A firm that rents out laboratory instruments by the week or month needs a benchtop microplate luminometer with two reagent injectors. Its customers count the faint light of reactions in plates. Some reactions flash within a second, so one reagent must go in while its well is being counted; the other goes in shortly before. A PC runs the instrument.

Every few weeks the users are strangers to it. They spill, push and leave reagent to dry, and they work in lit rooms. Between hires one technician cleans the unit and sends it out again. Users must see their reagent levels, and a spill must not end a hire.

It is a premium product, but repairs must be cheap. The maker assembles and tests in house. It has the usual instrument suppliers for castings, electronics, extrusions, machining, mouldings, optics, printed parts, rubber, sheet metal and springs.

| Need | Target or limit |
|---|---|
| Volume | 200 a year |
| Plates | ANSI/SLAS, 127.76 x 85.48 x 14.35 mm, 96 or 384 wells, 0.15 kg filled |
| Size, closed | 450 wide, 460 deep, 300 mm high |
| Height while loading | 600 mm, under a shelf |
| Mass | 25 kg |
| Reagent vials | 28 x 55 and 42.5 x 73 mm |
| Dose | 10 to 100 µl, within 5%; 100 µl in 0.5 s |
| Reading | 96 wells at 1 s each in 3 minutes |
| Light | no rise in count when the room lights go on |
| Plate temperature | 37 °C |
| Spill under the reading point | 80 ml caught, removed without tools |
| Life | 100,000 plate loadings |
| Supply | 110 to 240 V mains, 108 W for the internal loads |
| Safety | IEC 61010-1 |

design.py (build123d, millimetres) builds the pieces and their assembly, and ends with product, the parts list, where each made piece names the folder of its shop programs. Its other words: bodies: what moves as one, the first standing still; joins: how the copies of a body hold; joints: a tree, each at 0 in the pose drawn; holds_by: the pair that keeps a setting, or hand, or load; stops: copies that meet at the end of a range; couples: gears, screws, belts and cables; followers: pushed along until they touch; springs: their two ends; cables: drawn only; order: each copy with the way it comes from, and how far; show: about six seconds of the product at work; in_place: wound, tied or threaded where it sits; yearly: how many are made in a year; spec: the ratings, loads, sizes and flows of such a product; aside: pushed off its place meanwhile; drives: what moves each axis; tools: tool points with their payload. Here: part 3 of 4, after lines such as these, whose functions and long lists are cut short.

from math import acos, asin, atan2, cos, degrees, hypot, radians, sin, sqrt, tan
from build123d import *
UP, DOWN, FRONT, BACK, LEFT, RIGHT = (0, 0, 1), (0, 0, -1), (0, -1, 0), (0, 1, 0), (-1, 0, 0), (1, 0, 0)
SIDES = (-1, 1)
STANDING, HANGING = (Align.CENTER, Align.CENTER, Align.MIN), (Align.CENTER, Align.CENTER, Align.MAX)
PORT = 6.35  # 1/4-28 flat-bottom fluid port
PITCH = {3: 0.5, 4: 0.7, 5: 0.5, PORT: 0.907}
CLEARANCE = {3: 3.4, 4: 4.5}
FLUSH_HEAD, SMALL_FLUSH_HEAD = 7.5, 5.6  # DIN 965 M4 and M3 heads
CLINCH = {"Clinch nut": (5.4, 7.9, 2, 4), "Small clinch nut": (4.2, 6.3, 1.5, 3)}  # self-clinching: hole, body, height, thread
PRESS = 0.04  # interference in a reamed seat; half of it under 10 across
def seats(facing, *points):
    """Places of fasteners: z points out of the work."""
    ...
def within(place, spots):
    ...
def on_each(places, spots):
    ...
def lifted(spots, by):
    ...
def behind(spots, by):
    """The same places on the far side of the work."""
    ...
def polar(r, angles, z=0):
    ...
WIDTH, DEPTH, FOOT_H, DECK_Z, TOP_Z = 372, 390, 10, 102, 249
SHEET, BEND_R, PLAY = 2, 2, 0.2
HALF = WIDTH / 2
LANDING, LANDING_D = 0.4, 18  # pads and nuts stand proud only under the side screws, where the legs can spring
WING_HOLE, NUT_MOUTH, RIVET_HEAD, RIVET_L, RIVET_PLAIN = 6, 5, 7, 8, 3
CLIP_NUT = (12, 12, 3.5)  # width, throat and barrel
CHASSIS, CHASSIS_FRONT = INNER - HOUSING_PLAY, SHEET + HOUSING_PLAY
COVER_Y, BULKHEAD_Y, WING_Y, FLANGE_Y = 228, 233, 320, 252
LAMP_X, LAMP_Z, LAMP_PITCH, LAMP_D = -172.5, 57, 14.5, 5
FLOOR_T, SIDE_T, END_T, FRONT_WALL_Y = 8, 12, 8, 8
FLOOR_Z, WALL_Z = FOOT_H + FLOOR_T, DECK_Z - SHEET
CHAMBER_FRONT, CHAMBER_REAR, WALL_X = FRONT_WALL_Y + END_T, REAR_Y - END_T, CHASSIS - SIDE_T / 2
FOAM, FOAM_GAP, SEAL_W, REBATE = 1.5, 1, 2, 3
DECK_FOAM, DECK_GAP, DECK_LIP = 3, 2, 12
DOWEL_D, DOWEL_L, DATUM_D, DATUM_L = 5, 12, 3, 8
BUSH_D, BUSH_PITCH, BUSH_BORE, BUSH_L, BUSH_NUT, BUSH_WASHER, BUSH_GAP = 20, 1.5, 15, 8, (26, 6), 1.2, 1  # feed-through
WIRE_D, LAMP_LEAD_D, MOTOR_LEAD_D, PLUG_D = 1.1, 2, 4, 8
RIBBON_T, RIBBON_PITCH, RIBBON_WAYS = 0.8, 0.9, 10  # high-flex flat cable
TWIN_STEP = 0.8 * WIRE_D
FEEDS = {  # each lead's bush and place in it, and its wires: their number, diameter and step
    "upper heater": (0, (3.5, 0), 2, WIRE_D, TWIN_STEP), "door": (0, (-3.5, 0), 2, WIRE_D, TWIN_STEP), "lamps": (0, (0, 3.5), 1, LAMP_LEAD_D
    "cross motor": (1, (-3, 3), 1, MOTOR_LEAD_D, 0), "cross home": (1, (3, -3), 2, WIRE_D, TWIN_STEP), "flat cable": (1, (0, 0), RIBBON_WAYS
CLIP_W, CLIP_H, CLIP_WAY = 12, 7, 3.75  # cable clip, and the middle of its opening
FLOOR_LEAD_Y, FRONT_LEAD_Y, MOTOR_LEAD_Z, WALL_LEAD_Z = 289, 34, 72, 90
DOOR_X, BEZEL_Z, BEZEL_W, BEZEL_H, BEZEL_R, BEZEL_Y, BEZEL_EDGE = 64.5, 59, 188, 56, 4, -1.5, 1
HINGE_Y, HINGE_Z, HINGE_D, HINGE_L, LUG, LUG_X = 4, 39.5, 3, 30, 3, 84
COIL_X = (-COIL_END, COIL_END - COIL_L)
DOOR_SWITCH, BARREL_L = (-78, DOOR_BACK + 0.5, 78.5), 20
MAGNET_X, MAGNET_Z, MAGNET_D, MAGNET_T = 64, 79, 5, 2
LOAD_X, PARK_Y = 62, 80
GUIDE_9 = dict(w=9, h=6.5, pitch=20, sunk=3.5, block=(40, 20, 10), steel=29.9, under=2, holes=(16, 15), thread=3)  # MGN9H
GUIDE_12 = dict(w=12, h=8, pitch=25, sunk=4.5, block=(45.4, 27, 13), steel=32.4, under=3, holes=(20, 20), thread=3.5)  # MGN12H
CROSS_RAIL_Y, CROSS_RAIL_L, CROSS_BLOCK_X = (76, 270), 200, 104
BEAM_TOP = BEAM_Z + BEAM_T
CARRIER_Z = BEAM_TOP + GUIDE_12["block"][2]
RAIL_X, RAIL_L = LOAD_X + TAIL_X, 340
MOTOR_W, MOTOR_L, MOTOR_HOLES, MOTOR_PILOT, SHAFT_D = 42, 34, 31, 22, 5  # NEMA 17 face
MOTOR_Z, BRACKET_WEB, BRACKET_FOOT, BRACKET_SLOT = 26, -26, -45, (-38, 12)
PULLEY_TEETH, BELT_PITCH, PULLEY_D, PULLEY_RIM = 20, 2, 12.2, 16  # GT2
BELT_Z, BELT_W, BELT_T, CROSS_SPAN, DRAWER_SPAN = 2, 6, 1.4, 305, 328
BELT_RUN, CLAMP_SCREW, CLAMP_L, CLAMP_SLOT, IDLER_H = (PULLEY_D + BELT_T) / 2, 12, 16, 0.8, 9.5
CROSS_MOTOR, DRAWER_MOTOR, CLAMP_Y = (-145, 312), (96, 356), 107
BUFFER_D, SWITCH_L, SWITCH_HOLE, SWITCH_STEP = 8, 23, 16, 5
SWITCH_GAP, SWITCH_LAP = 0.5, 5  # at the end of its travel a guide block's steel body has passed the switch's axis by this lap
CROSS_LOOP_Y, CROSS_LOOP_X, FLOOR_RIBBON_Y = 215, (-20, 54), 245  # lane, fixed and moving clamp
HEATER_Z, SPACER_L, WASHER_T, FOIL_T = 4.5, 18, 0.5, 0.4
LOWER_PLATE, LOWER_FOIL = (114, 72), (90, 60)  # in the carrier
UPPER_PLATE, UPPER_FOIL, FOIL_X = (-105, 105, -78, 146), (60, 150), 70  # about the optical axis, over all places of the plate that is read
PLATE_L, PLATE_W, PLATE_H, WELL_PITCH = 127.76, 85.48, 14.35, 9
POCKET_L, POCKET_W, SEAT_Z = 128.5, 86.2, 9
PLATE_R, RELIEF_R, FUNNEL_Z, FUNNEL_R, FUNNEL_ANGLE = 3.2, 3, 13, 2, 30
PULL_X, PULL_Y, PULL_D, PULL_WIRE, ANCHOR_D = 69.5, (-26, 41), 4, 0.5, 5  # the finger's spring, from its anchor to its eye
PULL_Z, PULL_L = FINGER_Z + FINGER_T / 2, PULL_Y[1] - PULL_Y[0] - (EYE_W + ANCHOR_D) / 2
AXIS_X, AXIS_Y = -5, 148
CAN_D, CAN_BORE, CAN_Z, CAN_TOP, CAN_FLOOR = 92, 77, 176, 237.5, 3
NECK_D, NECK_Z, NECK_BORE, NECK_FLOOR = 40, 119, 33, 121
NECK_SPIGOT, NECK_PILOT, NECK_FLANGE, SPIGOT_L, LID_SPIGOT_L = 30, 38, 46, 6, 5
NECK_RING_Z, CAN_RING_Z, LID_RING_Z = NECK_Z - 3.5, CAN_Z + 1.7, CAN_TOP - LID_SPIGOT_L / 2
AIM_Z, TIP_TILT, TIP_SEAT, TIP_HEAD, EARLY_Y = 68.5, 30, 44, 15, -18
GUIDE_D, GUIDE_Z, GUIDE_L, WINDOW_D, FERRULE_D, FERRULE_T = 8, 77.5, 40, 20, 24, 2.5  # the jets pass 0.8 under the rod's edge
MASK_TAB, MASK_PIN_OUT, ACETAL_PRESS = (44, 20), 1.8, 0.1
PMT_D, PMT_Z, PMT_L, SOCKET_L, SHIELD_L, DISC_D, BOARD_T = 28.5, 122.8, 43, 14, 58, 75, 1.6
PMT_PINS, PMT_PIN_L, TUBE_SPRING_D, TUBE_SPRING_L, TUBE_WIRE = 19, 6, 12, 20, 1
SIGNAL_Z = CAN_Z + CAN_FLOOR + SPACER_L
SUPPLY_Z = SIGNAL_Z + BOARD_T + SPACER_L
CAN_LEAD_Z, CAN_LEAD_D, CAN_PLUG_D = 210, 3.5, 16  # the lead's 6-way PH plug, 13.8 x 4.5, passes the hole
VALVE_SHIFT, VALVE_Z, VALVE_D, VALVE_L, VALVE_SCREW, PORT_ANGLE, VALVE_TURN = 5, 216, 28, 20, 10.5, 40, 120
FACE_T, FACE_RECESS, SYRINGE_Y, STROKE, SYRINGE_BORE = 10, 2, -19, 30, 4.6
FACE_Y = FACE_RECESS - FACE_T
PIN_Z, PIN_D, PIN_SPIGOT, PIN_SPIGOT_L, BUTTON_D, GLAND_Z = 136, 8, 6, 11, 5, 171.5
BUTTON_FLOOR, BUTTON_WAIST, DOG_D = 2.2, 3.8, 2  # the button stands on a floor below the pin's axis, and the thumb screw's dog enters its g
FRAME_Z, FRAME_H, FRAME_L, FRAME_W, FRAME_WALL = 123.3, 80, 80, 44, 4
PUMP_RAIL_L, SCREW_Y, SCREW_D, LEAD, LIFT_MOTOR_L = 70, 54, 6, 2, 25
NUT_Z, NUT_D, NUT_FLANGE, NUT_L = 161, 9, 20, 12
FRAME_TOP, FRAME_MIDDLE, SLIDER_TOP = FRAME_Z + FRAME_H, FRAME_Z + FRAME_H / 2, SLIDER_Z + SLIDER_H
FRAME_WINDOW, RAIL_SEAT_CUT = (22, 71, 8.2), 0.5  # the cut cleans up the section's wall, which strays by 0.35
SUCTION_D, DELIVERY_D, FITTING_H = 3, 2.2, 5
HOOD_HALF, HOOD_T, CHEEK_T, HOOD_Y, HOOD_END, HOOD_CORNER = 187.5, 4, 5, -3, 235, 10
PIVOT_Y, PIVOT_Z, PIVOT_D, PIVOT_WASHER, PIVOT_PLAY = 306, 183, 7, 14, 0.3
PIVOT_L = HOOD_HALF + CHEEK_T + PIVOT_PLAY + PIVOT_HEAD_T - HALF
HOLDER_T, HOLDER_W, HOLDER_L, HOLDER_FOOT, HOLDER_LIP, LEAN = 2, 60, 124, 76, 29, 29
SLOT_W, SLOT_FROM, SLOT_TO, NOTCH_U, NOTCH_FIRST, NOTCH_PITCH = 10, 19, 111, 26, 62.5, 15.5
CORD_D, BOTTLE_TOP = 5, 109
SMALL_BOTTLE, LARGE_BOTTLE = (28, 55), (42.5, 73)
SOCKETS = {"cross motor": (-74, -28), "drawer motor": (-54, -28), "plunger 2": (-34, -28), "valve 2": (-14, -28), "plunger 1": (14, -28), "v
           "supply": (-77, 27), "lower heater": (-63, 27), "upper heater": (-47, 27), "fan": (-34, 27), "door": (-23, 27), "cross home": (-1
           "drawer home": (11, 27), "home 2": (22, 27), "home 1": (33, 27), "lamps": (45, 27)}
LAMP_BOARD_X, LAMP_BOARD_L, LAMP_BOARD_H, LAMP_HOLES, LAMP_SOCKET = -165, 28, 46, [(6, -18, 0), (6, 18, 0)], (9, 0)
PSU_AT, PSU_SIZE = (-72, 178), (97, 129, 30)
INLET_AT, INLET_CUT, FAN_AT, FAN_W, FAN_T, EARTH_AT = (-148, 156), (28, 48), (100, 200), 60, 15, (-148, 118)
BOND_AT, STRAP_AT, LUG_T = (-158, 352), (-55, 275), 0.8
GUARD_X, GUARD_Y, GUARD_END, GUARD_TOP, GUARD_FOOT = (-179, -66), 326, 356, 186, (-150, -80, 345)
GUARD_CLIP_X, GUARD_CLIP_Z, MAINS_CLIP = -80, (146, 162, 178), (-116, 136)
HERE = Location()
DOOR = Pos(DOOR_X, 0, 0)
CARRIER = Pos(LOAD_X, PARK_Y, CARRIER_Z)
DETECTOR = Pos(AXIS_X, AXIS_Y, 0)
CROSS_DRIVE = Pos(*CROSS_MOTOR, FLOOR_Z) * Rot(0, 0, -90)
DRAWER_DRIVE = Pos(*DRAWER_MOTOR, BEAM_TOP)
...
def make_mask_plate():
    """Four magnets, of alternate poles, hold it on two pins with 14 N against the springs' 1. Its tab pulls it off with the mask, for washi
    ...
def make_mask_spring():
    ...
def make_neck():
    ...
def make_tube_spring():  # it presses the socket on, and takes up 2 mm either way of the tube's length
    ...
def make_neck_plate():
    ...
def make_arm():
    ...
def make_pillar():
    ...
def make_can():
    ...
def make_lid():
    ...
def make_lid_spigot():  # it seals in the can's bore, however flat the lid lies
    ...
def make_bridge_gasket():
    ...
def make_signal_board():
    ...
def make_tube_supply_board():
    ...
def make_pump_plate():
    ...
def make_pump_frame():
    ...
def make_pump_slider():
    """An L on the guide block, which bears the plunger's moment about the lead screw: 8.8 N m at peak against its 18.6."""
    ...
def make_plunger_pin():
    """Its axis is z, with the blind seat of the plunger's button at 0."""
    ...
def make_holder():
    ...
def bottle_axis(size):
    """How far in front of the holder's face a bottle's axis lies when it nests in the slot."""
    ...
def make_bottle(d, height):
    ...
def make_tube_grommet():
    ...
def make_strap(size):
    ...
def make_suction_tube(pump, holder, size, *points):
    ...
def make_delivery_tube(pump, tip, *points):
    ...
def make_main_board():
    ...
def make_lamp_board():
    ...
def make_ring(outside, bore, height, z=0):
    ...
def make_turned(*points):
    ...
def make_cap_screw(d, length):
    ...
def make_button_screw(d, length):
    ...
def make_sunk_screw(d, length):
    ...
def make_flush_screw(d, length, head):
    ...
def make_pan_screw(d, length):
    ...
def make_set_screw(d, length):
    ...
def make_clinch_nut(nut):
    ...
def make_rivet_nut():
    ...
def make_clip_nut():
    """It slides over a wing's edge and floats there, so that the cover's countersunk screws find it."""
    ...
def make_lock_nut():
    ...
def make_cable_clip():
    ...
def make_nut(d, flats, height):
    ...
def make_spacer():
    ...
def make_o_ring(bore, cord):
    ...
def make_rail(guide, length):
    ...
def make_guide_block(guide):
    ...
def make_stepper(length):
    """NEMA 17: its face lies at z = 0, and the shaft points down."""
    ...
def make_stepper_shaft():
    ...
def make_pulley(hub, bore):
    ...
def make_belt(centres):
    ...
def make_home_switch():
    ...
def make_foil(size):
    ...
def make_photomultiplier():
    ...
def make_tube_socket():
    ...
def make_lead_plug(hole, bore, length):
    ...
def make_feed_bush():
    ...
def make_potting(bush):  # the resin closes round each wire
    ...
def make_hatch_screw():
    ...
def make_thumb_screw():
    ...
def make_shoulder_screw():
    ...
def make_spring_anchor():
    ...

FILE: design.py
def make_microplate():
    with BuildPart() as plate:
        with BuildSketch():
            RectangleRounded(PLATE_L, PLATE_W, PLATE_R)
        extrude(amount=6.1)
        with BuildSketch():
            RectangleRounded(PLATE_L - 4, PLATE_W - 4, 2)
        extrude(amount=PLATE_H)
        with BuildSketch(level(PLATE_H)):
            with GridLocations(WELL_PITCH, WELL_PITCH, 12, 8):
                Circle(3.4)
        extrude(amount=-10.9, mode=Mode.SUBTRACT)
    return plate.part


def make_tip(bore):
    """The finger nut of an injector tip with its lance, or without a bore the plug of a free seat."""
    inside = [(bore / 2, TIP_HEAD), (bore / 2, 0), (0.25, 0), (0.25, -30), (1, -30), (1.5, -27), (1.5, -7)] if bore else [(0, TIP_HEAD), (0, -7)]
    return make_turned(*inside, (PORT / 2, -7), (PORT / 2, 0), (4, 0), (4, 6), (4.5, 7), (4.5, TIP_HEAD - 1), (3.5, TIP_HEAD))


def make_fitting(bore):
    return make_turned((bore / 2, -FITTING_H), (PORT / 2, -FITTING_H), (PORT / 2, 0), (4.5, 0), (4.5, FITTING_H - 0.7), (3.8, FITTING_H), (bore / 2, FITTING_H))


def valve_way(angle):
    return Pos(0, SYRINGE_Y, VALVE_Z) * Rot(0, angle, 0)


def make_valve_body():
    with BuildPart() as valve:
        boss(seats(FRONT, (0, FACE_Y, VALVE_Z)), VALVE_D, VALVE_L)
        chamfer(valve.edges().filter_by(GeomType.CIRCLE).sort_by(Axis.Y)[0], 0.4)
        drill(seats(BACK, (0, FACE_Y, VALVE_Z)), 10.06, VALVE_L - 4)
        counterbore(VALVE_SEATS, VALVE_L, 2)
        drill(PORTS + [valve_way(180) * Pos(0, 0, VALVE_D / 2)], PORT, FITTING_H)
        drill([valve_way(180) * Pos(0, 0, VALVE_D / 2)], 1.5, VALVE_D / 2)
        for s, port in zip(SIDES, PORTS):
            floor, mouth = (port * Pos(0, 0, 0.5 - FITTING_H)).position, (valve_way(s * VALVE_TURN / 2) * Pos(0, 0, 4.5)).position
            drill(seats(floor - mouth, floor), 1.5, (floor - mouth).length)
    return valve.part


def make_valve_plug():
    with BuildPart() as plug:
        boss(seats(FRONT, (0, FACE_Y - 0.1, VALVE_Z)), 10, VALVE_L - 4.2)
        drill([valve_way(a) * Pos(0, 0, 5) for a in (180, VALVE_TURN / 2)], 1.5, 5.5)
        with BuildSketch(front_at(FACE_Y)):
            with Locations((0, VALVE_Z)):
                Circle(2.02)
                span(-3, 3, 1.52, 3, mode=Mode.SUBTRACT)
        extrude(amount=6.5, mode=Mode.SUBTRACT)
    return plug.part


def make_valve_motor():
    with BuildPart() as motor:
        boss(seats(BACK, (0, 0, VALVE_Z)), 25, 31)
        boss(seats(FRONT, (0, 0, VALVE_Z)), 7, 2)
        drill(seats(FRONT, (0, -2, VALVE_Z)), 4.06, 12)
        drill(ACTUATOR_SEATS, 3, 5, -FACE_Y)
    return motor.part


def make_valve_shaft():
    with BuildPart() as shaft:
        boss(seats(FRONT, (0, 10, VALVE_Z)), 4, 16 - FACE_Y)
        with BuildSketch(front_at(FACE_Y + 1)):
            span(-3, 3, VALVE_Z + 1.5, VALVE_Z + 3)
        extrude(amount=7, mode=Mode.SUBTRACT)
    return shaft.part


def make_syringe_nut():
    seat = VALVE_Z - VALVE_D / 2
    with BuildPart() as nut:
        revolve(turned((0.75, seat + FITTING_H), (PORT / 2, seat + FITTING_H), (PORT / 2, seat), (5, seat), (5, seat - 9), (4, seat - 10), (SYRINGE_BORE / 2, seat - 10), (SYRINGE_BORE / 2, seat + 3), (0.75, seat + 3)))
        drill(seats(UP, *polar(5.1, range(15, 360, 30), seat)), 1, 10)  # flutes for the fingers
    return nut.part


def make_plunger():
    tip, button, foot, groove = SYRINGE_BORE / 2 - 0.02, PIN_Z + PIN_D / 2 + 0.5, PIN_Z - BUTTON_FLOOR, DOG_D / 2 + 0.05
    return make_turned((0, foot), (BUTTON_D / 2, foot), (BUTTON_D / 2, PIN_Z - groove), (BUTTON_WAIST / 2, PIN_Z - groove), (BUTTON_WAIST / 2, PIN_Z + groove), (BUTTON_D / 2, PIN_Z + groove),
                       (BUTTON_D / 2, button), (1.25, button), (1.25, GLAND_Z + 0.2), (tip, GLAND_Z + 0.2), (tip, GLAND_Z + 3.2), (0, GLAND_Z + 3.2))


def make_lead_screw():
    foot, journal = FRAME_Z + FRAME_WALL + 0.5, 2.003  # 4 k5
    return make_turned((0, FRAME_Z), (journal, FRAME_Z), (journal, foot), (SCREW_D / 2, foot), (SCREW_D / 2, FRAME_TOP - 3), (SHAFT_D / 2, FRAME_TOP - 3), (SHAFT_D / 2, FRAME_TOP + LIFT_MOTOR_L - 4), (0, FRAME_TOP + LIFT_MOTOR_L - 4))


def make_lead_nut():
    with BuildPart() as nut:
        boss([Pos(0, SCREW_Y, NUT_Z)], NUT_FLANGE, 3)
        boss(seats(DOWN, (0, SCREW_Y, NUT_Z)), NUT_D, NUT_L)
        drill([Pos(0, SCREW_Y, NUT_Z + 3)], SCREW_D, NUT_L + 3)
        drill(NUT_SEATS, CLEARANCE[3], 3)
    return nut.part


def make_power_supply():
    width, length, height = PSU_SIZE
    with BuildPart() as supply:
        Box(*PSU_SIZE, align=STANDING)
        with BuildSketch(level(height)):
            span(-width / 2, width / 2, -length / 2, 16 - length / 2)
        extrude(amount=-14, mode=Mode.SUBTRACT)
        with BuildSketch(level(height)):
            with Locations((0, 8)), GridLocations(8, 24, 10, 4):
                Rectangle(3, 18)
        extrude(amount=-1, mode=Mode.SUBTRACT)
        boss(within(Pos(0, 8 - length / 2, height - 14), GridLocations(9.5, 0, 5, 1)), 7, 3)  # L, N, earth, minus, plus
        drill(PSU_SEATS, 3, 5, SHEET)
    return supply.part


def make_inlet():
    with BuildPart() as inlet:
        with BuildSketch():
            RectangleRounded(INLET_CUT[0] - 0.6, INLET_CUT[1] - 0.6, 2)
        extrude(amount=42)
        with BuildSketch():
            RectangleRounded(48, INLET_CUT[1] + 4, 6)
        extrude(amount=-3)
        with BuildSketch(level(-3)) as mouth:  # IEC 60320 C14
            span(-12.25, 12.25, -22, -5.5)
            chamfer(mouth.vertices().group_by(Axis.Y)[0], 4.5)
        extrude(amount=17, mode=Mode.SUBTRACT)
        boss(seats(DOWN, (-7, -12, 14), (7, -12, 14), (0, -16, 14)), 3, 14)
        with Locations((0, 2, -3), (0, 16, -3)):  # fuse drawer and switch
            Box(22, 11, 1.5, align=HANGING)
        drill(INLET_SEATS, CLEARANCE[3], 3)
    return inlet.part


def make_fan():
    with BuildPart() as fan:
        with BuildSketch():
            RectangleRounded(FAN_W, FAN_W, 4)
            Circle(FAN_W / 2 - 1.5, mode=Mode.SUBTRACT)
            Circle(13)
            with PolarLocations(20, 7):
                Rectangle(20, 1.5, rotation=15)
        extrude(amount=FAN_T)
        drill(FAN_SEATS, CLEARANCE[3], FAN_T)
    return fan.part


def make_earth_lug():
    with BuildPart() as lug:
        with BuildSketch():
            Circle(4.5)
            span(0, 14, -2, 2)
            Circle(2.15, mode=Mode.SUBTRACT)
        extrude(amount=LUG_T)
    return lug.part


if __name__ == "__main__":
    cap_3x8, cap_3x25, cap_4x16 = make_cap_screw(3, 8), make_cap_screw(3, 25), make_cap_screw(4, 16)
    button = {(d, n): make_button_screw(d, n) for d, n in ((3, 5), (3, 6), (3, 8), (3, 10), (3, 12), (3, 14), (3, 25), (4, 6), (4, 8), (4, 10), (4, 12))}
    sunk = {(d, n): make_sunk_screw(d, n) for d, n in ((3, 10), (3, 12), (3, 16), (4, 16))}
    flush_4, flush_3, tapping = make_flush_screw(4, 10, FLUSH_HEAD), make_flush_screw(3, 8, SMALL_FLUSH_HEAD), make_pan_screw(2.9, 9.5)
    spacer, stepper, buffer = make_spacer(), make_stepper(MOTOR_L), make_turned((0, -5), (1.5, -5), (1.5, 0), (BUFFER_D / 2, 0), (BUFFER_D / 2, 7.5), (BUFFER_D / 2 - 0.5, 8), (0, 8))
    lens = make_turned((0, -3.5), (LAMP_D / 2 - 0.3, -3.5), (LAMP_D / 2 + PRESS, -SHEET), (LAMP_D / 2 + PRESS, 0), (3.25, 0), (3.25, 0.5), (2, 1.2), (0, 1.4))
    lamps = seats(FRONT, *[(LAMP_X, 0, LAMP_Z - k * LAMP_PITCH) for k in (-1, 0, 1)])
    nylon_washer, small_block, switches = make_ring(7, 3.2, WASHER_T), make_guide_block(GUIDE_9), HOME_SWITCHES + on_each(PUMPS, [PUMP_SWITCH])
    datums = DATUM_SEATS["Stage plate"] + DATUM_SEATS["Beam"] + within(CARRIER, DATUM_SEATS["Carrier"]) + on_each(PUMPS, DATUM_SEATS["Pump frame"])
    syringes, lifts = [p * Pos(0, SYRINGE_Y, 0) for p in PUMPS], [p * Pos(0, SCREW_Y, 0) for p in PUMPS]
    slopes = [h * SLOPE for h in HOLDERS]
    clinched = {nut: on_each([s for nuts in CLINCH_SEATS.values() for s in nuts.get(nut, ())], [make_clinch_nut(nut)]) for nut in CLINCH}
    magnet, pin, barrels = make_ring(MAGNET_D, 0, MAGNET_T), make_ring(DATUM_D, 0, DATUM_L), [DOOR * seats(BACK, DOOR_SWITCH)[0], HATCH_SWITCH]
    assembly = Compound(children=[
        HERE * make_shell(),  # Shell-1
        HERE * make_shell_tail(),  # Shell tail-1
        HERE * make_cover(),  # Cover-1
        HERE * make_rear_panel(),  # Rear panel-1
        HERE * make_deck(),  # Deck-1
        HERE * make_bulkhead(),  # Bulkhead-1
        HERE * make_mains_guard(),  # Mains guard-1
        *on_each(BAYS[:2], [make_blank()]),  # Blank
        *on_each(SHELL_SEATS + COVER_SEATS + DECK_SEATS, [flush_4]),  # Housing screw
        *clinched["Clinch nut"],  # Clinch nut
        *clinched["Small clinch nut"],  # Small clinch nut
        *on_each(RIVET_SEATS, [make_rivet_nut()]),  # Rivet nut
        *on_each(CLIP_NUT_SEATS, [make_clip_nut()]),  # Clip nut
        *on_each(PANEL_SEATS + FLANGE_SEATS + GUARD_SEATS, [button[4, 8]]),  # Panel screw
        *on_each(lifted(on_each(BAYS[:2], BAY_SEATS), SHEET), [button[3, 6]]),  # Blank screw
        lamps[0] * lens,  # Green lens-1
        lamps[1] * lens,  # Red lens-1
        lamps[2] * lens,  # Dark lens-1
        *on_each(FOOT_SEATS, [make_turned((2.25, 0), (10, 0), (9, FOOT_H), (4.5, FOOT_H), (4.5, 4), (2.25, 4))]),  # Foot
        *on_each(lifted(FOOT_SEATS, 4), [button[4, 10]]),  # Foot screw

        HERE * make_hood_sheet(),  # Hood sheet-1
        *on_each([Pos(s * (HOOD_HALF + CHEEK_T / 2), 0, 0) for s in SIDES], [make_cheek()]),  # Cheek
        HERE * make_handle(),  # Handle-1
        *on_each(HANDLE_SEATS, [nylon_washer]),  # Handle washer
        *on_each(lifted(HANDLE_SEATS, 0.5), [button[3, 12]]),  # Handle screw
        *on_each(PIVOT_SEATS, [make_pivot_bush()]),  # Pivot bush
        *on_each(PIVOT_SEATS, [make_ring(PIVOT_WASHER, PIVOT_D + PLAY, HOOD_HALF - HALF - PIVOT_PLAY)]),  # Pivot washer
        *on_each(lifted(PIVOT_SEATS, PIVOT_L), [make_flush_screw(4, 20, FLUSH_HEAD)]),  # Pivot screw

        HERE * make_stage_plate(),  # Stage plate-1
        HERE * make_hatch_wall(),  # Hatch wall-1
        HERE * make_side_wall(),  # Side wall-1
        HERE * make_front_wall(),  # Front wall-1
        HERE * make_rear_wall(),  # Rear wall-1
        *on_each(lifted(DOWEL_SEATS, -DOWEL_L / 2), [make_ring(DOWEL_D, 0, DOWEL_L)]),  # Wall dowel
        *on_each(lifted(datums, -DATUM_L), [pin]),  # Datum pin
        *on_each(WALL_SEATS + FRONT_SEATS + END_SEATS, [sunk[4, 16]]),  # Wall screw
        *on_each(SILL_SEATS, [sunk[3, 16]]),  # Sill screw
        Pos(0, 0, WALL_Z - DECK_GAP) * make_deck_gasket(),  # Deck gasket-1
        HATCH * make_hatch(),  # Hatch-1
        HATCH * make_hatch_gasket(),  # Hatch gasket-1
        *on_each(within(HATCH, behind(HATCH_SEATS, SHEET)), [make_ring(9, CLEARANCE[4], FOAM_GAP)]),  # Hatch washer
        *on_each(within(HATCH, HATCH_SEATS), [make_hatch_screw()]),  # Hatch screw
        TRAY * make_spill_tray(),  # Spill tray-1
        TRAY * make_tray_pad(),  # Tray pad-1
        *on_each(within(TRAY, TRAY_SEATS), [flush_3]),  # Tray screw
        LOWER_HEATER * make_lower_heater_plate(),  # Lower heater plate-1
        UPPER_HEATER * make_upper_heater_plate(),  # Upper heater plate-1
        LOWER_HEATER * Pos(0, 0, -FOIL_T) * make_foil(LOWER_FOIL),  # Lower heater-1
        *on_each([UPPER_HEATER * Pos(s * FOIL_X, 0, 0) for s in SIDES], [make_foil(UPPER_FOIL)]),  # Upper heater
        *on_each(within(LOWER_HEATER, lifted(LOWER_SEATS, -WASHER_T)), [nylon_washer]),  # Heater washer
        *on_each(within(UPPER_HEATER, lifted(UPPER_SEATS, -SPACER_L)), [spacer]),  # Heater spacer
        *on_each(within(LOWER_HEATER, lifted(LOWER_SEATS, SHEET)), [button[3, 6]]),  # Lower heater screw
        *on_each(within(UPPER_HEATER, lifted(UPPER_SEATS, SHEET)), [button[3, 8]]),  # Upper heater screw

        DOOR * make_bezel(),  # Bezel-1
        DOOR * make_door(),  # Door-1
        DOOR * make_door_gasket(),  # Door gasket-1
        *on_each([DOOR * Pos(x, HINGE_Y, HINGE_Z) for x in COIL_X], [make_door_spring()]),  # Door spring
        *on_each(within(DOOR, HINGE_SEATS), [Pos(0, 0, -HINGE_L) * make_ring(HINGE_D, 0, HINGE_L)]),  # Hinge pin
        *on_each(within(DOOR, BEZEL_SEATS), [sunk[3, 10]]),  # Bezel screw
        *on_each(within(DOOR, lifted(MAGNET_SEATS + STRIKE_SEATS, -MAGNET_T)), [magnet]),  # Door magnet
        *on_each(barrels, [make_ring(5, 0, BARREL_L)]),  # Barrel switch
        *on_each([b * Pos(0, 0, wall) for b, wall in zip(barrels, (CHAMBER_FRONT - DOOR_SWITCH[1], FOAM_GAP - SWITCH_GAP + SIDE_T))], [make_nut(5, 8, 2.5)]),  # Switch nut

        *on_each(CROSS_RAILS, [make_rail(GUIDE_9, CROSS_RAIL_L)]),  # Cross rail
        *on_each(CROSS_BLOCKS, [small_block]),  # Cross block
        DRAWER_RAIL * make_rail(GUIDE_12, RAIL_L),  # Drawer rail-1
        DRAWER_BLOCK * make_guide_block(GUIDE_12),  # Drawer block-1
        *on_each(CROSS_RAIL_SEATS + DRAWER_RAIL_SEATS + on_each(PUMPS, PUMP_RAIL_SEATS), [cap_3x8]),  # Rail screw
        HERE * make_beam(),  # Beam-1
        *on_each(BEAM_SEATS, [button[3, 6]]),  # Beam screw
        *on_each(CROSS_BUFFERS + DRAWER_BUFFERS, [buffer]),  # Buffer
        *on_each(switches, [make_home_switch()]),  # Home switch
        *on_each(on_each(HOME_SWITCHES, [SWITCH_SEAT]), [button[3, 10]]),  # Switch screw
        *on_each(on_each(switches[2:], [SWITCH_SEAT]), [button[3, 8]]),  # Pump switch screw
        *on_each(DRIVES, [make_motor_bracket()]),  # Motor bracket
        *on_each(on_each(DRIVES, BRACKET_SEATS), [button[4, 8]]),  # Bracket screw
        *[d * Pos(0, 0, MOTOR_Z) * Rot(0, 0, turn) * stepper for d, turn in zip(DRIVES, (180, 0))],  # Stage motor
        *on_each(lifted(DRIVES, MOTOR_Z), [make_stepper_shaft()]),  # Stage motor shaft
        *on_each(on_each(lifted(DRIVES, MOTOR_Z - SHEET), MOTOR_SEATS), [button[3, 6]]),  # Stage motor screw
        *on_each(DRIVES, [make_pulley(8, SHAFT_D + 0.02)]),  # Pulley
        *on_each(on_each(DRIVES, seats(RIGHT, (SHAFT_D / 2 + 4.5, 0, BELT_Z + BELT_W + 4.5))), [make_set_screw(3, 5)]),  # Pulley set screw
        *on_each(IDLERS, [make_pulley(0.8, 5.06)]),  # Idler
        *on_each(IDLERS, [make_turned((1.55, 0), (3.5, 0), (3.5, 0.65), (2.5, 0.65), (2.5, IDLER_H), (1.55, IDLER_H))]),  # Idler race
        *on_each(lifted(IDLERS, IDLER_H), [button[3, 14]]),  # Idler screw
        CROSS_DRIVE * make_belt(CROSS_SPAN),  # Cross belt-1
        DRAWER_DRIVE * make_belt(-DRAWER_SPAN),  # Drawer belt-1
        CLAMPS[0] * make_cross_clamp(),  # Cross clamp-1
        CLAMPS[1] * make_drawer_clamp(),  # Drawer clamp-1
        *on_each(CLAMP_SEATS, [tapping]),  # Clamp screw
        CARRIER * make_carrier(),  # Carrier-1
        *on_each(within(CARRIER, TAIL_SEATS), [cap_3x8]),  # Carrier screw
        CARRIER * make_plate_finger(),  # Plate finger-1
        CARRIER * FINGER * make_shoulder_screw(),  # Finger screw-1
        CARRIER * ANCHOR_SEAT * make_spring_anchor(),  # Spring anchor-1
        CARRIER * seats(BACK, (PULL_X, PULL_Y[0] + ANCHOR_D / 2, PULL_Z))[0] * make_finger_spring(),  # Finger spring-1
        *on_each(RIBBON_CLAMPS, [make_ribbon_clamp()]),  # Ribbon clamp
        *on_each(RIBBON_SEATS, [button[3, 6]]),  # Ribbon screw
        CARRIER * Pos(0, 0, SEAT_Z) * make_microplate(),  # Microplate-1

        DETECTOR * make_collar(),  # Collar-1
        DETECTOR * make_collar_gasket(),  # Collar gasket-1
        *on_each(within(DETECTOR, EAR_SEATS), [button[3, 6]]),  # Collar screw
        DETECTOR * make_mask(),  # Mask-1
        DETECTOR * make_mask_plate(),  # Mask plate-1
        *on_each(within(DETECTOR, MASK_SPRINGS), [make_mask_spring()]),  # Mask spring
        *on_each(within(DETECTOR, lifted(MASK_MAGNETS, -MAGNET_T)), [magnet]),  # Mask magnet
        *on_each(within(DETECTOR, lifted(MASK_PINS, MASK_PIN_OUT - DATUM_L)), [pin]),  # Mask pin
        *on_each(within(DETECTOR, TIPS[:2]), [make_tip(DELIVERY_D)]),  # Injector tip
        *on_each(within(DETECTOR, TIPS[2:]), [make_tip(0)]),  # Tip plug
        DETECTOR * make_ring(GUIDE_D, 0, GUIDE_L, GUIDE_Z),  # Light guide-1

        DETECTOR * make_guide_ferrule(),  # Guide ferrule-1
        DETECTOR * make_neck(),  # Neck-1
        DETECTOR * Pos(0, 0, NECK_RING_Z) * make_o_ring(27.5, 1.5),  # Neck ring-1
        DETECTOR * Pos(0, 0, CAN_RING_Z) * make_o_ring(35.5, 1.5),  # Can ring-1
        DETECTOR * make_neck_plate(),  # Neck plate-1
        DETECTOR * make_arm(),  # Arm-1
        DETECTOR * make_pillar(),  # Pillar-1
        *on_each(within(DETECTOR, NECK_SEATS), [sunk[3, 10]]),  # Neck screw
        *on_each(within(DETECTOR, ARM_SEATS), [cap_4x16]),  # Arm screw
        *on_each(within(DETECTOR, PILLAR_SEATS), [button[4, 12]]),  # Pillar screw
        DETECTOR * make_can(),  # Can-1
        DETECTOR * make_lid(),  # Lid-1
        DETECTOR * make_lid_spigot(),  # Lid spigot-1
        DETECTOR * Pos(0, 0, LID_RING_Z) * make_o_ring(74, 2),  # Lid ring-1
        *on_each(within(DETECTOR, LID_SEATS), [flush_3]),  # Lid screw
        Pos(AXIS_X, BULKHEAD_Y, 0) * make_bridge_gasket(),  # Bridge gasket-1
        DETECTOR * make_ring(NECK_BORE - 0.4, PMT_D + 2.5, SHIELD_L, NECK_FLOOR),  # Magnetic shield-1
        DETECTOR * make_photomultiplier(),  # Photomultiplier-1
        DETECTOR * make_tube_socket(),  # Tube socket-1
        DETECTOR * Pos(0, 0, SIGNAL_Z - TUBE_SPRING_L) * make_tube_spring(),  # Tube spring-1
        DETECTOR * Pos(0, 0, (NECK_FLOOR + PMT_Z) / 2) * make_o_ring(22, 2),  # Window ring-1
        *on_each([DETECTOR * Pos(0, 0, PMT_Z + z) for z in (8, PMT_L - 8)], [make_o_ring(28, 1.5)]),  # Tube ring
        DETECTOR * Pos(0, 0, SIGNAL_Z) * make_signal_board(),  # Signal board-1
        DETECTOR * Pos(0, 0, SUPPLY_Z) * make_tube_supply_board(),  # Tube supply board-1
        *on_each(on_each([DETECTOR * Pos(0, 0, z - SPACER_L) for z in (SIGNAL_Z, SUPPLY_Z)], DISC_SEATS) + lifted(BOARD_SEATS, -SPACER_L), [spacer]),  # Spacer
        *on_each(lifted(within(DETECTOR * Pos(0, 0, SUPPLY_Z), DISC_SEATS) + BOARD_SEATS + within(LAMP_BOARD, seats(UP, *LAMP_HOLES)), BOARD_T), [button[3, 6]]),  # Board screw

        *on_each(PUMPS, [make_pump_plate()]),  # Pump plate
        *on_each(PUMPS, [make_pump_frame()]),  # Pump frame
        *on_each(PUMPS, [make_pump_slider()]),  # Pump slider
        *on_each([p * Pos(0, SYRINGE_Y, PIN_Z) * Rot(90, 0, 0) for p in PUMPS], [make_plunger_pin()]),  # Plunger pin
        *on_each(on_each(PUMPS, lifted([PIN_SET_SEAT], -0.02)), [make_set_screw(3, 4)]),  # Pin set screw
        *on_each(on_each(PUMPS, seats(FRONT, (0, SYRINGE_Y - BUTTON_WAIST / 2 - 6, PIN_Z))), [make_thumb_screw()]),  # Thumb screw
        *on_each(on_each(PUMPS, FRAME_SEATS), [button[3, 8]]),  # Frame screw
        *on_each(on_each([b * Pos(0, FACE_Y, 0) for b in reversed(BAYS[2:])], BAY_SEATS), [button[3, 12]]),  # Pump screw
        *on_each(on_each(PUMPS, [PUMP_RAIL]), [make_rail(GUIDE_9, PUMP_RAIL_L)]),  # Pump rail
        *on_each(on_each(PUMPS, [PUMP_BLOCK]), [small_block]),  # Pump block
        *on_each(on_each(PUMPS, SLIDER_SEATS), [make_cap_screw(3, 30)]),  # Slider screw
        *on_each(lifted(lifts, FRAME_TOP), [Rot(0, 0, 180) * make_stepper(LIFT_MOTOR_L)]),  # Plunger motor
        *on_each(lifts, [make_lead_screw()]),  # Lead screw
        *on_each(PUMPS, [make_lead_nut()]),  # Lead nut
        *on_each(on_each(PUMPS, NUT_SEATS), [button[3, 8]]),  # Nut screw
        *on_each(on_each(PUMPS, LIFT_SEATS), [button[3, 8]]),  # Plunger motor screw
        *on_each(lifted(lifts, FRAME_Z), [make_ring(9, 6, 4)]),  # Foot bearing outer
        *on_each(lifted(lifts, FRAME_Z), [make_ring(5.6, 4, 4)]),  # Foot bearing inner
        *on_each(PUMPS, [make_valve_motor()]),  # Valve motor
        *on_each(PUMPS, [make_valve_shaft()]),  # Valve shaft
        *on_each(on_each(PUMPS, ACTUATOR_SEATS), [sunk[3, 12]]),  # Valve motor screw
        *on_each(PUMPS, [make_valve_body()]),  # Valve body
        *on_each(PUMPS, [make_valve_plug()]),  # Valve plug
        *on_each(on_each(PUMPS, VALVE_SEATS), [cap_3x25]),  # Valve screw
        *on_each(on_each(PUMPS, PORTS[1:]), [make_fitting(SUCTION_D)]),  # Suction fitting
        *on_each(on_each(PUMPS, PORTS[:1]), [make_fitting(DELIVERY_D)]),  # Delivery fitting
        *on_each(syringes, [make_syringe_nut()]),  # Syringe nut
        *on_each(syringes, [make_ring(8, SYRINGE_BORE, VALVE_Z - VALVE_D / 2 - 17.5 - GLAND_Z, GLAND_Z + 7.5)]),  # Syringe barrel
        *on_each(syringes, [make_turned((SYRINGE_BORE / 2, GLAND_Z), (3.5, GLAND_Z), (3.5, GLAND_Z + 3), (4.75, GLAND_Z + 4), (4.75, GLAND_Z + 7.5), (SYRINGE_BORE / 2, GLAND_Z + 7.5))]),  # Syringe gland
        *on_each(syringes, [make_plunger()]),  # Plunger

        *on_each(HOLDERS, [make_holder()]),  # Holder
        slopes[0] * Pos(0, -bottle_axis(SMALL_BOTTLE), BOTTLE_TOP - SMALL_BOTTLE[1]) * make_bottle(*SMALL_BOTTLE),  # Small bottle-1
        slopes[1] * Pos(0, -bottle_axis(LARGE_BOTTLE), BOTTLE_TOP - LARGE_BOTTLE[1]) * make_bottle(*LARGE_BOTTLE),  # Large bottle-1
        slopes[0] * Pos(0, 0, NOTCH_FIRST + NOTCH_PITCH) * make_strap(SMALL_BOTTLE),  # Short strap-1
        slopes[1] * Pos(0, 0, NOTCH_FIRST) * make_strap(LARGE_BOTTLE),  # Long strap-1
        *on_each([s * Pos(0, -bottle_axis(size), HOLDER_L) for s, size in zip(slopes, (SMALL_BOTTLE, LARGE_BOTTLE))], [make_tube_grommet()]),  # Tube grommet
        HERE * make_suction_tube(PUMPS[0], HOLDERS[1], LARGE_BOTTLE, (161, 208, 241), (172, 194, 242), (169, 168, 239), (155, 143, 236)),  # Right suction tube-1
        HERE * make_suction_tube(PUMPS[1], HOLDERS[0], SMALL_BOTTLE, (90, 207, 242), (97, 192, 243), (95, 168, 240), (81, 136, 237)),  # Left suction tube-1
        HERE * make_delivery_tube(PUMPS[0], TIPS[0], (116, 211, 237), (103, 204, 238), (88, 196, 234), (62, 176, 208), (48, 156, 165)),  # Long delivery tube-1
        HERE * make_delivery_tube(PUMPS[1], TIPS[1], (49, 210, 240), (43, 198, 244), (44, 170, 241), (45, 138, 222), (40, 128, 170)),  # Short delivery tube-1

        BOARD * make_main_board(),  # Main board-1
        LAMP_BOARD * make_lamp_board(),  # Lamp board-1
        *on_each(lifted(within(LAMP_BOARD, seats(UP, *LAMP_HOLES)), -0.5), [nylon_washer]),  # Board washer
        PSU * make_power_supply(),  # Power supply-1
        INLET * make_inlet(),  # Mains inlet-1
        FAN * make_fan(),  # Fan-1
        *on_each(within(PSU, PSU_SEATS), [button[3, 5]]),  # Supply screw
        *on_each(within(INLET, INLET_SEATS), [button[3, 8]]),  # Inlet screw
        *on_each(behind(within(FAN, FAN_SEATS), FAN_T + SHEET), [button[3, 25]]),  # Fan screw
        *on_each(within(FAN, FAN_SEATS), [make_lock_nut()]),  # Fan nut
        EARTH_SEAT * button[4, 10],  # Earth screw-1
        *on_each([EARTH_SEAT * Pos(0, 0, -SHEET - LUG_T), *BOND_SEATS], [make_earth_lug()]),  # Earth lug
        EARTH_SEAT * Pos(0, 0, -SHEET - LUG_T - 3.2) * make_nut(4, 7, 3.2),  # Earth nut-1
        *on_each(lifted(BOND_SEATS, LUG_T), [button[4, 6]]),  # Bond screw
        *on_each([s for clips in CLIP_SEATS.values() for s in clips], [make_cable_clip()]),  # Cable clip
        *on_each(BUSH_SEATS, [make_feed_bush()]),  # Feed bush
        *on_each(lifted(BUSH_SEATS, -SHEET - BUSH_GAP), [make_ring(BUSH_NUT[0], BUSH_D, BUSH_WASHER)]),  # Feed washer
        *on_each(BUSH_SEATS, [make_nut(BUSH_D, *BUSH_NUT)]),  # Feed nut
        BUSH_SEATS[0] * make_potting(0),  # Wall potting-1
        BUSH_SEATS[1] * make_potting(1),  # Stage potting-1
        PLUG_SEAT * make_lead_plug(PLUG_D, LAMP_LEAD_D, 5),  # Lead plug-1
        DETECTOR * CAN_PLUG_SEAT * make_lead_plug(CAN_PLUG_D, CAN_LEAD_D, 7),  # Split plug-1
    ])


def copies(name, *numbers):
    """copies("Foot", 4) is Foot-1 to Foot-4; copies("Foot", 3, 4) is Foot-3 and Foot-4."""
    return [f"{name}-{k}" for k in range(numbers[0] if len(numbers) > 1 else 1, numbers[-1] + 1)]


def share(name, each, k):
    """The copies that belong to the k-th of two like groups."""
    return copies(name, each * (k - 1) + 1, each * k)


def made(name, material, finish, **more):
    return name, {"folder": name.lower().replace(" ", "_"), "material": material, "finish": finish, **more}


def bought(name, what, finish=None, material=None, grams=None, **more):
    return name, {"bought": what, **{k: v for k, v in (("finish", finish), ("material", material), ("grams", grams)) if v}, **more}


def thread(male, d, at, depth, below=0, pitch=None):
    return [{"male": male, "d": d, "pitch": pitch or PITCH[d], "from": list((s * Pos(0, 0, -below)).position), "to": list((s * Pos(0, 0, -below - depth)).position)} for s in at]


def put(names, way=UP, travel=30):
    return {"put": [names] if isinstance(names, str) else names, "from": list(way), "travel": travel}


def aside(name, steps, way=UP, travel=30):
    return [{"group": name, "steps": steps}, put("@" + name, way, travel)]


def both_sides(name, first, count, travel=20):
    return [put(copies(name, first + k * count, first + (k + 1) * count - 1), (s, 0, 0), travel) for k, s in enumerate(SIDES)]


def way_out(seat):
    return [round(v, 4) for v in (seat * Pos(0, 0, 1)).position - seat.position]


def clinch_nuts(sheet):
    """The clinch nuts of a sheet, as (copy, seat)."""
    return [(f"{nut}-{k}", seat) for nut in CLINCH for k, (owner, seat) in enumerate(((n, s) for n, nuts in CLINCH_SEATS.items() for s in nuts.get(nut, ())), 1) if owner == sheet]


def cable_clips(host):
    """The cable clips on a piece, as (copy, seat)."""
    return [(f"Cable clip-{k}", seat) for k, (owner, seat) in enumerate(((n, s) for n, clips in CLIP_SEATS.items() for s in clips), 1) if owner == host]


def press_on(fittings):
    """One step for all that come from the same side."""
    ways = dict.fromkeys(tuple(way_out(seat)) for _, seat in fittings)
    return [put([copy for copy, seat in fittings if tuple(way_out(seat)) == way], way, 8) for way in ways]


def lead(d, finish, *way, radius=None):
    """A cable along a cornered way, bent at three diameters; a body's name among the points says that the rest rides on that body."""
    body, bodies, points = "frame", [], []
    for p in way:
        if isinstance(p, str):
            body = p
        else:
            bodies.append(body)
            points.append(Vector(p))
    legs = [b - a for a, b in zip(points, points[1:])]
    stations = [(0, points[0], legs[0])]
    for k, (before, after) in enumerate(zip(legs, legs[1:]), 1):
        cut = (radius or 3.2 * max(d, 2)) * tan(radians(before.get_angle(after)) / 2)
        stations += [(k, points[k] - before.normalized() * cut, before), (k, points[k] + after.normalized() * cut, after)]
    stations.append((len(legs), points[-1], legs[-1]))
    return {"d": d, "finish": finish, "through": [[bodies[k], [round(v, 2) for v in p], [round(v, 3) for v in w.normalized()]] for k, p, w in stations]}


def twin(*points):
    """A red and a black wire side by side."""
    return [lead(WIRE_D, finish, *[Vector(p) + Vector(1, 1, 1) * s * TWIN_STEP / 2 for p in points]) for s, finish in zip(SIDES, ("red rubber", "black rubber"))]


def socket(name, rise):
    """A lead's first two points: the main board's socket, and straight above it."""
    x, y, z = (BOARD * Pos(*SOCKETS[name], BOARD_T)).position
    return (x, y, z + 1), (x, y, rise)


def to_chamber(name, clip, dz, depth, feed=None):
    """From a socket through a clip on the front of the mains guard, and down its feed-through."""
    bush, place, *_ = FEEDS[feed or name]
    z, lane, (x, y, _) = GUARD_CLIP_Z[clip] + dz, GUARD_Y - CLIP_WAY, BUSH_SEATS[bush].position + place
    return *socket(name, z), (-40, lane, z), (x + 16, lane, z), (x, y, z), (x, y, depth)


def ribbon(name, ways, *rest):
    """Wires of the flat cable: from their socket to the floor, through the cross slide's rolling loop, and on by a way of their own."""
    low, high, bend = FLOOR_Z + RIBBON_T / 2, BEAM_TOP + RIBBON_T / 2, CROSS_LOOP_X[0] - 16
    start, rise, *trunk = [*to_chamber(name, 2, 0, 72, "flat cable"), (-114, 295, 50), *[(x, y, FLOOR_LEAD_Z) for x, y in ((-114, 295), (-114, FLOOR_RIBBON_Y), (2, FLOOR_RIBBON_Y))],
                           (2, CROSS_LOOP_Y, low), (bend, CROSS_LOOP_Y, low), (bend, CROSS_LOOP_Y, high), "cross slide", (CROSS_LOOP_X[1] + 15, CROSS_LOOP_Y, high)]

    def beside(points, k):  # it stands on edge along the guard, and lies flat elsewhere
        return [p if isinstance(p, str) else Vector(p) + Vector((1, 0, 1) if p[2] == rise[2] else (1, 1, 0)) * k * RIBBON_PITCH for p in points]

    middle = sum(ways) / len(ways)
    return [lead(RIBBON_T, "grey plastic", *beside((start, rise), k - middle), *beside(trunk, k - (RIBBON_WAYS - 1) / 2), *beside(rest, k - middle)) for k in ways]


def in_can(*points):
    return [(AXIS_X + x, AXIS_Y + y, z) for x, y, z in points]


def supply_terminal(k):
    return (PSU * Pos(9.5 * (k - 2), 8 - PSU_SIZE[1] / 2, PSU_SIZE[2] - 11)).position


def pump_leads(k):
    x, motor_y, top = PUMPS[k - 1].position.X, BULKHEAD_Y + SCREW_Y + MOTOR_W / 2 + 4, FRAME_TOP + LIFT_MOTOR_L - 6
    home = (PUMPS[k - 1] * PUMP_SWITCH * Pos(SWITCH_L - 2, 0, SWITCH_STEP / 2)).position + (3.7, 0, 0)
    return [lead(3, "grey rubber", *socket(f"plunger {k}", top), (x, 324, top), (x, motor_y, top)),
            lead(2.5, "grey rubber", *socket(f"valve {k}", VALVE_Z), (x - 30, 310, VALVE_Z), (x - 30, 256, VALVE_Z), (x - 12.5, 256, VALVE_Z)),
            *twin(*socket(f"home {k}", 160), (x + 28, 330, 160), (x + 28, 300, home.Z), (x + 28, home.Y, home.Z), home)]


def drive_steps(k, belt):
    """The endless belt is hung on pulley and idler while the bracket is still off its seat."""
    unit = [put(f"Motor bracket-{k}"), put([f"Stage motor-{k}", f"Stage motor shaft-{k}"]), put(share("Stage motor screw", 4, k), DOWN, 10), put(f"Pulley-{k}", DOWN, 20),
            put(f"Pulley set screw-{k}", way_out(DRIVES[k - 1] * Rot(0, 90, 0)), 10), put([f"Idler race-{k}", f"Idler-{k}"]), {"put": [belt], "in_place": "wound"}]
    return [*aside(f"drive {k}", unit), put(f"Idler screw-{k}"), put(share("Bracket screw", 2, k))]


def feed_steps(k, resin):
    return [*aside(f"feed-through {k}", [put(f"Feed bush-{k}"), {"put": [resin], "in_place": "poured"}, put(f"Feed washer-{k}")], DOWN), put(f"Feed nut-{k}")]


def pump_steps(k):
    slider, rail_screws = [put(f"Pump slider-{k}"), put(f"Lead nut-{k}"), put(share("Nut screw", 2, k))], copies("Rail screw", 11 + 4 * k, 14 + 4 * k)
    frame = [put(f"Pump frame-{k}"), put(PUMP_DATUMS[k - 1], BACK, 12), {"put": [f"Pump rail-{k}", f"Pump block-{k}"], "path": [[0, -2 * RAIL_SEAT_CUT, 0], [-40, 0, 0]]}, put(rail_screws[2:], FRONT, 80),
             {**put(rail_screws[:2], FRONT, 80), "aside": {f"Pump block-{k}": [0, 0, STROKE]}}, put(f"Home switch-{k + 2}", RIGHT), put(f"Pump switch screw-{k}", DOWN, 12),
             *aside(f"slider {k}", slider, RIGHT, 50), put(share("Slider screw", 4, k), FRONT, 80)]
    head = [put([f"Valve body-{k}", f"Valve plug-{k}"]), put([f"Syringe nut-{k}", f"Syringe barrel-{k}", f"Syringe gland-{k}", f"Plunger-{k}"], DOWN), put(f"Plunger pin-{k}", DOWN),
            put(f"Thumb screw-{k}", FRONT), put(f"Delivery fitting-{k}", way_out(PORTS[0])), put(f"Suction fitting-{k}", way_out(PORTS[1]))]
    pump = [put(f"Pump plate-{k}"), *aside(f"frame {k}", frame, BACK), put(share("Frame screw", 4, k), BACK, 12), put([f"Valve motor-{k}", f"Valve shaft-{k}"], BACK), put(share("Valve motor screw", 2, k), FRONT),
            put([f"Foot bearing outer-{k}", f"Foot bearing inner-{k}"], DOWN), put([f"Plunger motor-{k}", f"Lead screw-{k}"], UP, 90), put(share("Plunger motor screw", 4, k), DOWN, 12),
            *aside(f"valve head {k}", head, FRONT, 40), put(f"Pin set screw-{k}", DOWN, 15), put(share("Valve screw", 2, k), FRONT)]
    return [*aside(f"pump {k}", pump, FRONT, 100), put(share("Pump screw", 2, k), FRONT, 20)]


WHITE, BLUE, BLACK, STEEL = "#f1ece2 paint", "clear #4aa3cc", "black anodised", "stainless steel"
ALU, SHEET_STEEL, STAINLESS, ACETAL = "aluminium 6061-T6", "steel DC01", "stainless steel 304", "acetal (POM)"
STAGE_MOTOR, LIFT_MOTOR = "stepper motor NEMA 17 x 34, 1.8 degrees, 0.28 N m, 1 A", "stepper motor NEMA 17 x 25, 0.17 N m, with Tr6x2 lead screw and thrust bearings, 1 A"
VALVE_MOTOR, VALVE, SYRINGE = "geared stepper motor 25 mm with index sensor, 24 V, 0.15 N m", "three-way plug valve, PCTFE and PTFE, 1/4-28 ports", "syringe 500 ul, 30 mm stroke, 1/4-28"
IDLER, SMALL_GUIDE, LARGE_GUIDE = "GT2 idler, 20 teeth, with ball bearings", "ball guide MGN9H, 200 long", "ball guide MGN12H, 340 long"
PUMP_GUIDE = "ball guide MGN9H, 70 long, preloaded"
PUMP_DATUMS = [copies("Datum pin", k, k + 1) for k in (12, 14)]
SPACER_THREADS = thread(True, 3, [HERE], 6) + thread(False, 3, [Pos(0, 0, SPACER_L)], 8)
HOOD_LEVER = (PIVOT_Y - HOOD_END - 0.14, roof(HOOD_END) - PIVOT_Z)
HOOD_OPEN = round(degrees(atan2(*HOOD_LEVER) + acos((TOP_Z - PIVOT_Z) / hypot(*HOOD_LEVER))), 1)  # its rear edge then lies on the cover
BELT_RATIO = 360 / (PULLEY_TEETH * BELT_PITCH)
COILS = [Vector(DOOR_X + x, HINGE_Y, HINGE_Z) for x in COIL_X]
FLOOR_LEAD_Z, BEAM_LEAD_Z, DECK_LEAD_Z, WALL_LEAD_X = FLOOR_Z + CLIP_WAY, BEAM_TOP + CLIP_WAY, WALL_Z - CLIP_WAY, SIDE_T - CHASSIS + CLIP_WAY
MAINS_Y, CAN_TOP_LEAD_Z = GUARD_Y + SHEET + CLIP_WAY, CAN_TOP - LID_SPIGOT_L - 2
LOOP_LOW, LOOP_HIGH, LOOP_BEND = BEAM_TOP + RIBBON_T / 2, CARRIER_Z + HEATER_Z + RIBBON_T / 2, 227
MOTOR_LEAD_X, MOTOR_LEAD_Y = DRAWER_MOTOR[0] + MOTOR_W / 2 + CLIP_WAY, DRAWER_MOTOR[1] - MOTOR_W / 2 - CLIP_WAY
CROSS_HOME, DRAWER_HOME = ((s * Pos(SWITCH_L - back, 0, 0)).position for s, back in zip(HOME_SWITCHES, (0, 2.5)))  # where their leads leave
DOOR_LEAD_Z, HATCH_LEAD = WALL_LEAD_Z + 2.5, [(HATCH_SWITCH * Pos(0, 0, BARREL_L + out)).position for out in (0, 12)]
WALL_WAY = [*to_chamber("door", 0, 0, DOOR_LEAD_Z), (WALL_LEAD_X, BUSH_SEATS[0].position.Y, DOOR_LEAD_Z)]
DOOR_WAY = [(WALL_LEAD_X, FRONT_LEAD_Y, DOOR_LEAD_Z), (-145, FRONT_LEAD_Y, DECK_LEAD_Z),
            *[(DOOR_X + DOOR_SWITCH[0], y, z) for y, z in ((FRONT_LEAD_Y, DECK_LEAD_Z), (FRONT_LEAD_Y, DOOR_SWITCH[2]), (DOOR_SWITCH[1] + BARREL_L, DOOR_SWITCH[2]))]]
FIRST_WELL = (AXIS_X + 5.5 * WELL_PITCH - LOAD_X, AXIS_Y - 3.5 * WELL_PITCH - PARK_Y)

product = {
    "name": "Microplate luminometer with two injectors",
    "yearly": 200,
    "pieces": dict([
        *[made(n, SHEET_STEEL, WHITE) for n in ("Shell", "Shell tail", "Cover", "Rear panel")],
        *[made(n, STAINLESS, STEEL) for n in ("Deck", "Bulkhead", "Blank", "Holder")],
        *[made(n, "acrylic", BLUE) for n in ("Hood sheet", "Cheek", "Handle")],
        *[made(n, ALU, BLACK) for n in ("Stage plate", "Side wall", "Hatch wall", "Front wall", "Rear wall", "Bezel", "Beam", "Carrier", "Guide ferrule", "Lid spigot")],
        *[made(n, ALU, "aluminium") for n in ("Neck plate", "Arm", "Pillar", "Pump slider")],
        *[made(n, ALU, "aluminium", inside="black paint") for n in ("Can", "Neck")],
        *[made(n, ACETAL, "black plastic") for n in ("Collar", "Mask", "Spill tray")],
        *[made(n, "foam", "black foam") for n in ("Deck gasket", "Door gasket", "Bridge gasket", "Collar gasket", "Hatch gasket")],
        *[made(n, "PA12", "black plastic") for n in ("Cross clamp", "Drawer clamp", "Ribbon clamp")],
        *[made(n, "stainless steel 303", STEEL) for n in ("Pivot bush", "Plunger pin")],
        *[made(n, "FR4", "green plastic") for n in ("Main board", "Lamp board", "Signal board", "Tube supply board")],
        made("Door", ALU, WHITE), made("Lid", "aluminium 5052-H32", "aluminium"), made("Plate finger", "PA12", "grey plastic"), made("Tray pad", "felt", "black felt"),
        made("Pump plate", ALU, "#7c7f85 paint"), made("Pump frame", "aluminium 6063-T6", "aluminium"), made("Motor bracket", SHEET_STEEL, "zinc steel"), made("Mains guard", "aluminium 5052-H32", "aluminium"),
        *[made(n, "aluminium 5052-H32", BLACK) for n in ("Lower heater plate", "Upper heater plate")], made("Hatch", "aluminium 5052-H32", WHITE), made("Mask plate", "stainless steel 430", "blackened steel"),
        made("Door spring", "stainless spring steel 301", STEEL, flexible=True), *[made(n, STAINLESS, STEEL) for n in ("Mask spring", "Finger spring", "Tube spring")],

        # The screws of the stage and all set screws go in with threadlocker, which is not listed
        *[bought(n, "ISO4762 " + size) for n, size in (("Rail screw", "M3x8"), ("Carrier screw", "M3x8"), ("Arm screw", "M4x16"), ("Slider screw", "M3x30"))], bought("Valve screw", "ISO4762 M3x25", STEEL),
        *[bought(n, "ISO10642 " + size) for n, size in (("Wall screw", "M4x16"), ("Sill screw", "M3x16"), ("Bezel screw", "M3x10"), ("Neck screw", "M3x10"), ("Valve motor screw", "M3x12"))],
        *[bought(n, "ISO7380 " + size, STEEL) for size, names in {
            "M3x5": ("Supply screw",), "M3x6": ("Stage motor screw", "Beam screw", "Board screw", "Ribbon screw", "Lower heater screw"),
            "M3x8": ("Frame screw", "Plunger motor screw", "Inlet screw", "Nut screw", "Upper heater screw", "Pump switch screw"),
            "M3x10": ("Switch screw",), "M3x12": ("Handle screw",), "M3x14": ("Idler screw",), "M3x25": ("Fan screw",),
            "M4x6": ("Bond screw",), "M4x8": ("Panel screw", "Bracket screw"), "M4x10": ("Foot screw", "Earth screw"), "M4x12": ("Pillar screw",)}.items() for n in names],
        *[bought(f"{n} screw", "ISO7380 M3x6", "blackened steel") for n in ("Blank", "Collar")], bought("Pump screw", "ISO7380 M3x12", "blackened steel"),
        bought("Housing screw", "countersunk screw DIN 965 M4x10 A2", STEEL, STAINLESS, 1.1, threads=thread(True, 4, [HERE], 8, 2)),
        *[bought(n, "countersunk screw DIN 965 M3x8 A2", STEEL, STAINLESS, 0.5, threads=thread(True, 3, [HERE], 6.5, 1.5)) for n in ("Lid screw", "Tray screw")],
        bought("Pivot screw", "countersunk screw DIN 965 M4x20 A2, with locking patch", STEEL, STAINLESS, 1.9, threads=thread(True, 4, [HERE], 18, 2)),
        bought("Finger screw", "shoulder screw 4 x 6, M3, A2", STEEL, STAINLESS, 1.6, threads=thread(True, 3, [HERE], 5)),
        bought("Spring anchor", "spring anchor M3x6 with groove, A2", STEEL, STAINLESS, 1, threads=thread(True, 3, [HERE], 6)),
        bought("Thumb screw", "knurled thumb screw M3x6 with dog point, A2", "blackened steel", STAINLESS, 1.6, threads=thread(True, 3, [HERE], 5)),
        bought("Hatch screw", "knurled thumb screw DIN 653 M4x10 A2", STEEL, STAINLESS, 6, threads=thread(True, 4, [HERE], 10)),
        bought("Hatch washer", "self-adhesive nylon washer 4.5 x 9 x 1", "black plastic", "PA6", 0.1),  # it sets the foam's squeeze
        bought("Pulley set screw", "ISO4026 M3x5"), bought("Pin set screw", "ISO4026 M3x4"), bought("Clamp screw", "TAPPING 2.9x9.5"), bought("Earth nut", "ISO4032 M4"), bought("Fan nut", "ISO10511 M3"),
        bought("Clinch nut", "CLINCH M4"), bought("Small clinch nut", "CLINCH M3"),  # the hardened kind, for stainless sheet
        bought("Rivet nut", "blind rivet nut M4 with thin head, A2", STEEL, STAINLESS, 1, threads=thread(False, 4, [HERE], RIVET_L - RIVET_PLAIN, RIVET_PLAIN)),

        bought("Clip nut", "U-shaped spring clip nut M4 for 2 sheet", "zinc steel", "spring steel", 1.8, threads=thread(False, 4, [HERE], LANDING + CLIP_NUT[2], SHEET)),
        bought("Switch nut", "ISO4035 M5x0.5"), *[bought(f"{n} washer", "NYLON M3") for n in ("Board", "Handle", "Heater")], bought("Pivot washer", "nylon washer 7.2 x 14 x 1.2", "white plastic", "PA6", 0.2),
        bought("Wall dowel", "ISO2338 5x12"), bought("Hinge pin", "ISO2338 3x30"), *[bought(f"{n} pin", "ISO2338 3x8") for n in ("Datum", "Mask")], *[bought(f"{n} magnet", "MAGNET 5x2") for n in ("Door", "Mask")],
        bought("Window ring", "ORING 22x2"), bought("Tube ring", "ORING 28x1.5"),  # cushions for the glass
        bought("Neck ring", "ORING 27.5x1.5"), bought("Can ring", "ORING 35.5x1.5"), bought("Lid ring", "ORING 74x2"),  # black; they keep the room's light from the tube
        bought("Foot bearing outer", "BEARING 684"), bought("Foot bearing inner", "BEARING 684"),
        bought("Spacer", "hex spacer M3x18, male and female", "brass", "brass C360", 3.8, threads=SPACER_THREADS),
        bought("Heater spacer", "insulating hex spacer M3x18, male and female", "black plastic", "PA6", 0.5, threads=SPACER_THREADS),
        bought("Foot", "rubber foot 20 x 10 with steel washer", "black rubber", "rubber", 3),
        bought("Buffer", "rubber buffer 8 x 8 with M3 stud", "black rubber", "rubber", 0.8, threads=thread(True, 3, [HERE], 5)),
        # The harness is potted into its two bushes on the bench, with the flat cable's ways parted; its plugs then pass the deck's holes and the nuts one by one.
        bought("Feed bush", "threaded bush M20x1.5 with flange, bore 15", "black plastic", "PA6", 3, threads=thread(True, BUSH_D, [Pos(0, 0, BUSH_L)], BUSH_L + SHEET, pitch=BUSH_PITCH)),
        bought("Feed nut", "lock nut M20x1.5", "black plastic", "PA6", 2, threads=thread(False, BUSH_D, [Pos(0, 0, BUSH_NUT[1])], BUSH_NUT[1], pitch=BUSH_PITCH)),
        bought("Feed washer", "sealing washer 20 x 26 x 1.2", "black rubber", "rubber EPDM", 0.3),
        *[bought(f"{n} potting", "opaque black potting resin", "black plastic", "resin", 2) for n in ("Wall", "Stage")],
        bought("Lead plug", "light-tight split cable bush for an 8 hole", "black rubber", "rubber EPDM", 0.4),
        bought("Split plug", "light-tight split cable bush for a 16 hole", "black rubber", "rubber EPDM", 1.8), bought("Cable clip", "self-adhesive cable clip 12 x 12", "black plastic", "PA6", 0.3),
        *[bought(f"{name} lens", "press-in panel lens 5", f"{colour} plastic", "PC", 0.1) for name, colour in (("Green", "#10a030"), ("Red", "#f03020"), ("Dark", "#2a2420"))],

        bought("Cross rail", SMALL_GUIDE, "steel", "bearing steel 100Cr6", 76), bought("Drawer rail", LARGE_GUIDE, "steel", "bearing steel 100Cr6", 220), bought("Pump rail", PUMP_GUIDE, "steel", "bearing steel 100Cr6", 27),
        *[bought(name, what, "steel", "bearing steel 100Cr6", grams, threads=thread(False, 3, within(Pos(0, 0, guide["block"][2]), GridLocations(*guide["holes"], 2, 2)), guide["thread"]))
          for name, what, guide, grams in (("Cross block", SMALL_GUIDE, GUIDE_9, 26), ("Drawer block", LARGE_GUIDE, GUIDE_12, 54), ("Pump block", PUMP_GUIDE, GUIDE_9, 26))],
        *[bought(name, what, "blackened steel", "steel DC01", grams, threads=thread(False, 3, MOTOR_SEATS, 4.5)) for name, what, grams in (("Stage motor", STAGE_MOTOR, 225), ("Plunger motor", LIFT_MOTOR, 160))],
        bought("Stage motor shaft", STAGE_MOTOR, "steel", "steel C45", 8),
        bought("Pulley", "GT2 pulley, 20 teeth, bore 5", "aluminium", ALU, 5, threads=thread(False, 3, seats(RIGHT, (PULLEY_RIM / 2, 0, BELT_Z + BELT_W + 4.5)), 5.5)),
        bought("Idler", IDLER, "aluminium", ALU, 3), bought("Idler race", IDLER, "steel", "bearing steel 100Cr6", 1),
        bought("Cross belt", "endless toothed belt GT2 x 6, 650 long", "black rubber", "rubber CR", 6), bought("Drawer belt", "endless toothed belt GT2 x 6, 696 long", "black rubber", "rubber CR", 6.5),
        bought("Home switch", "flat inductive proximity switch 8 mm, 2.5 mm range, 24 V two-wire", "dark grey plastic", "PBT-GF30", 3),
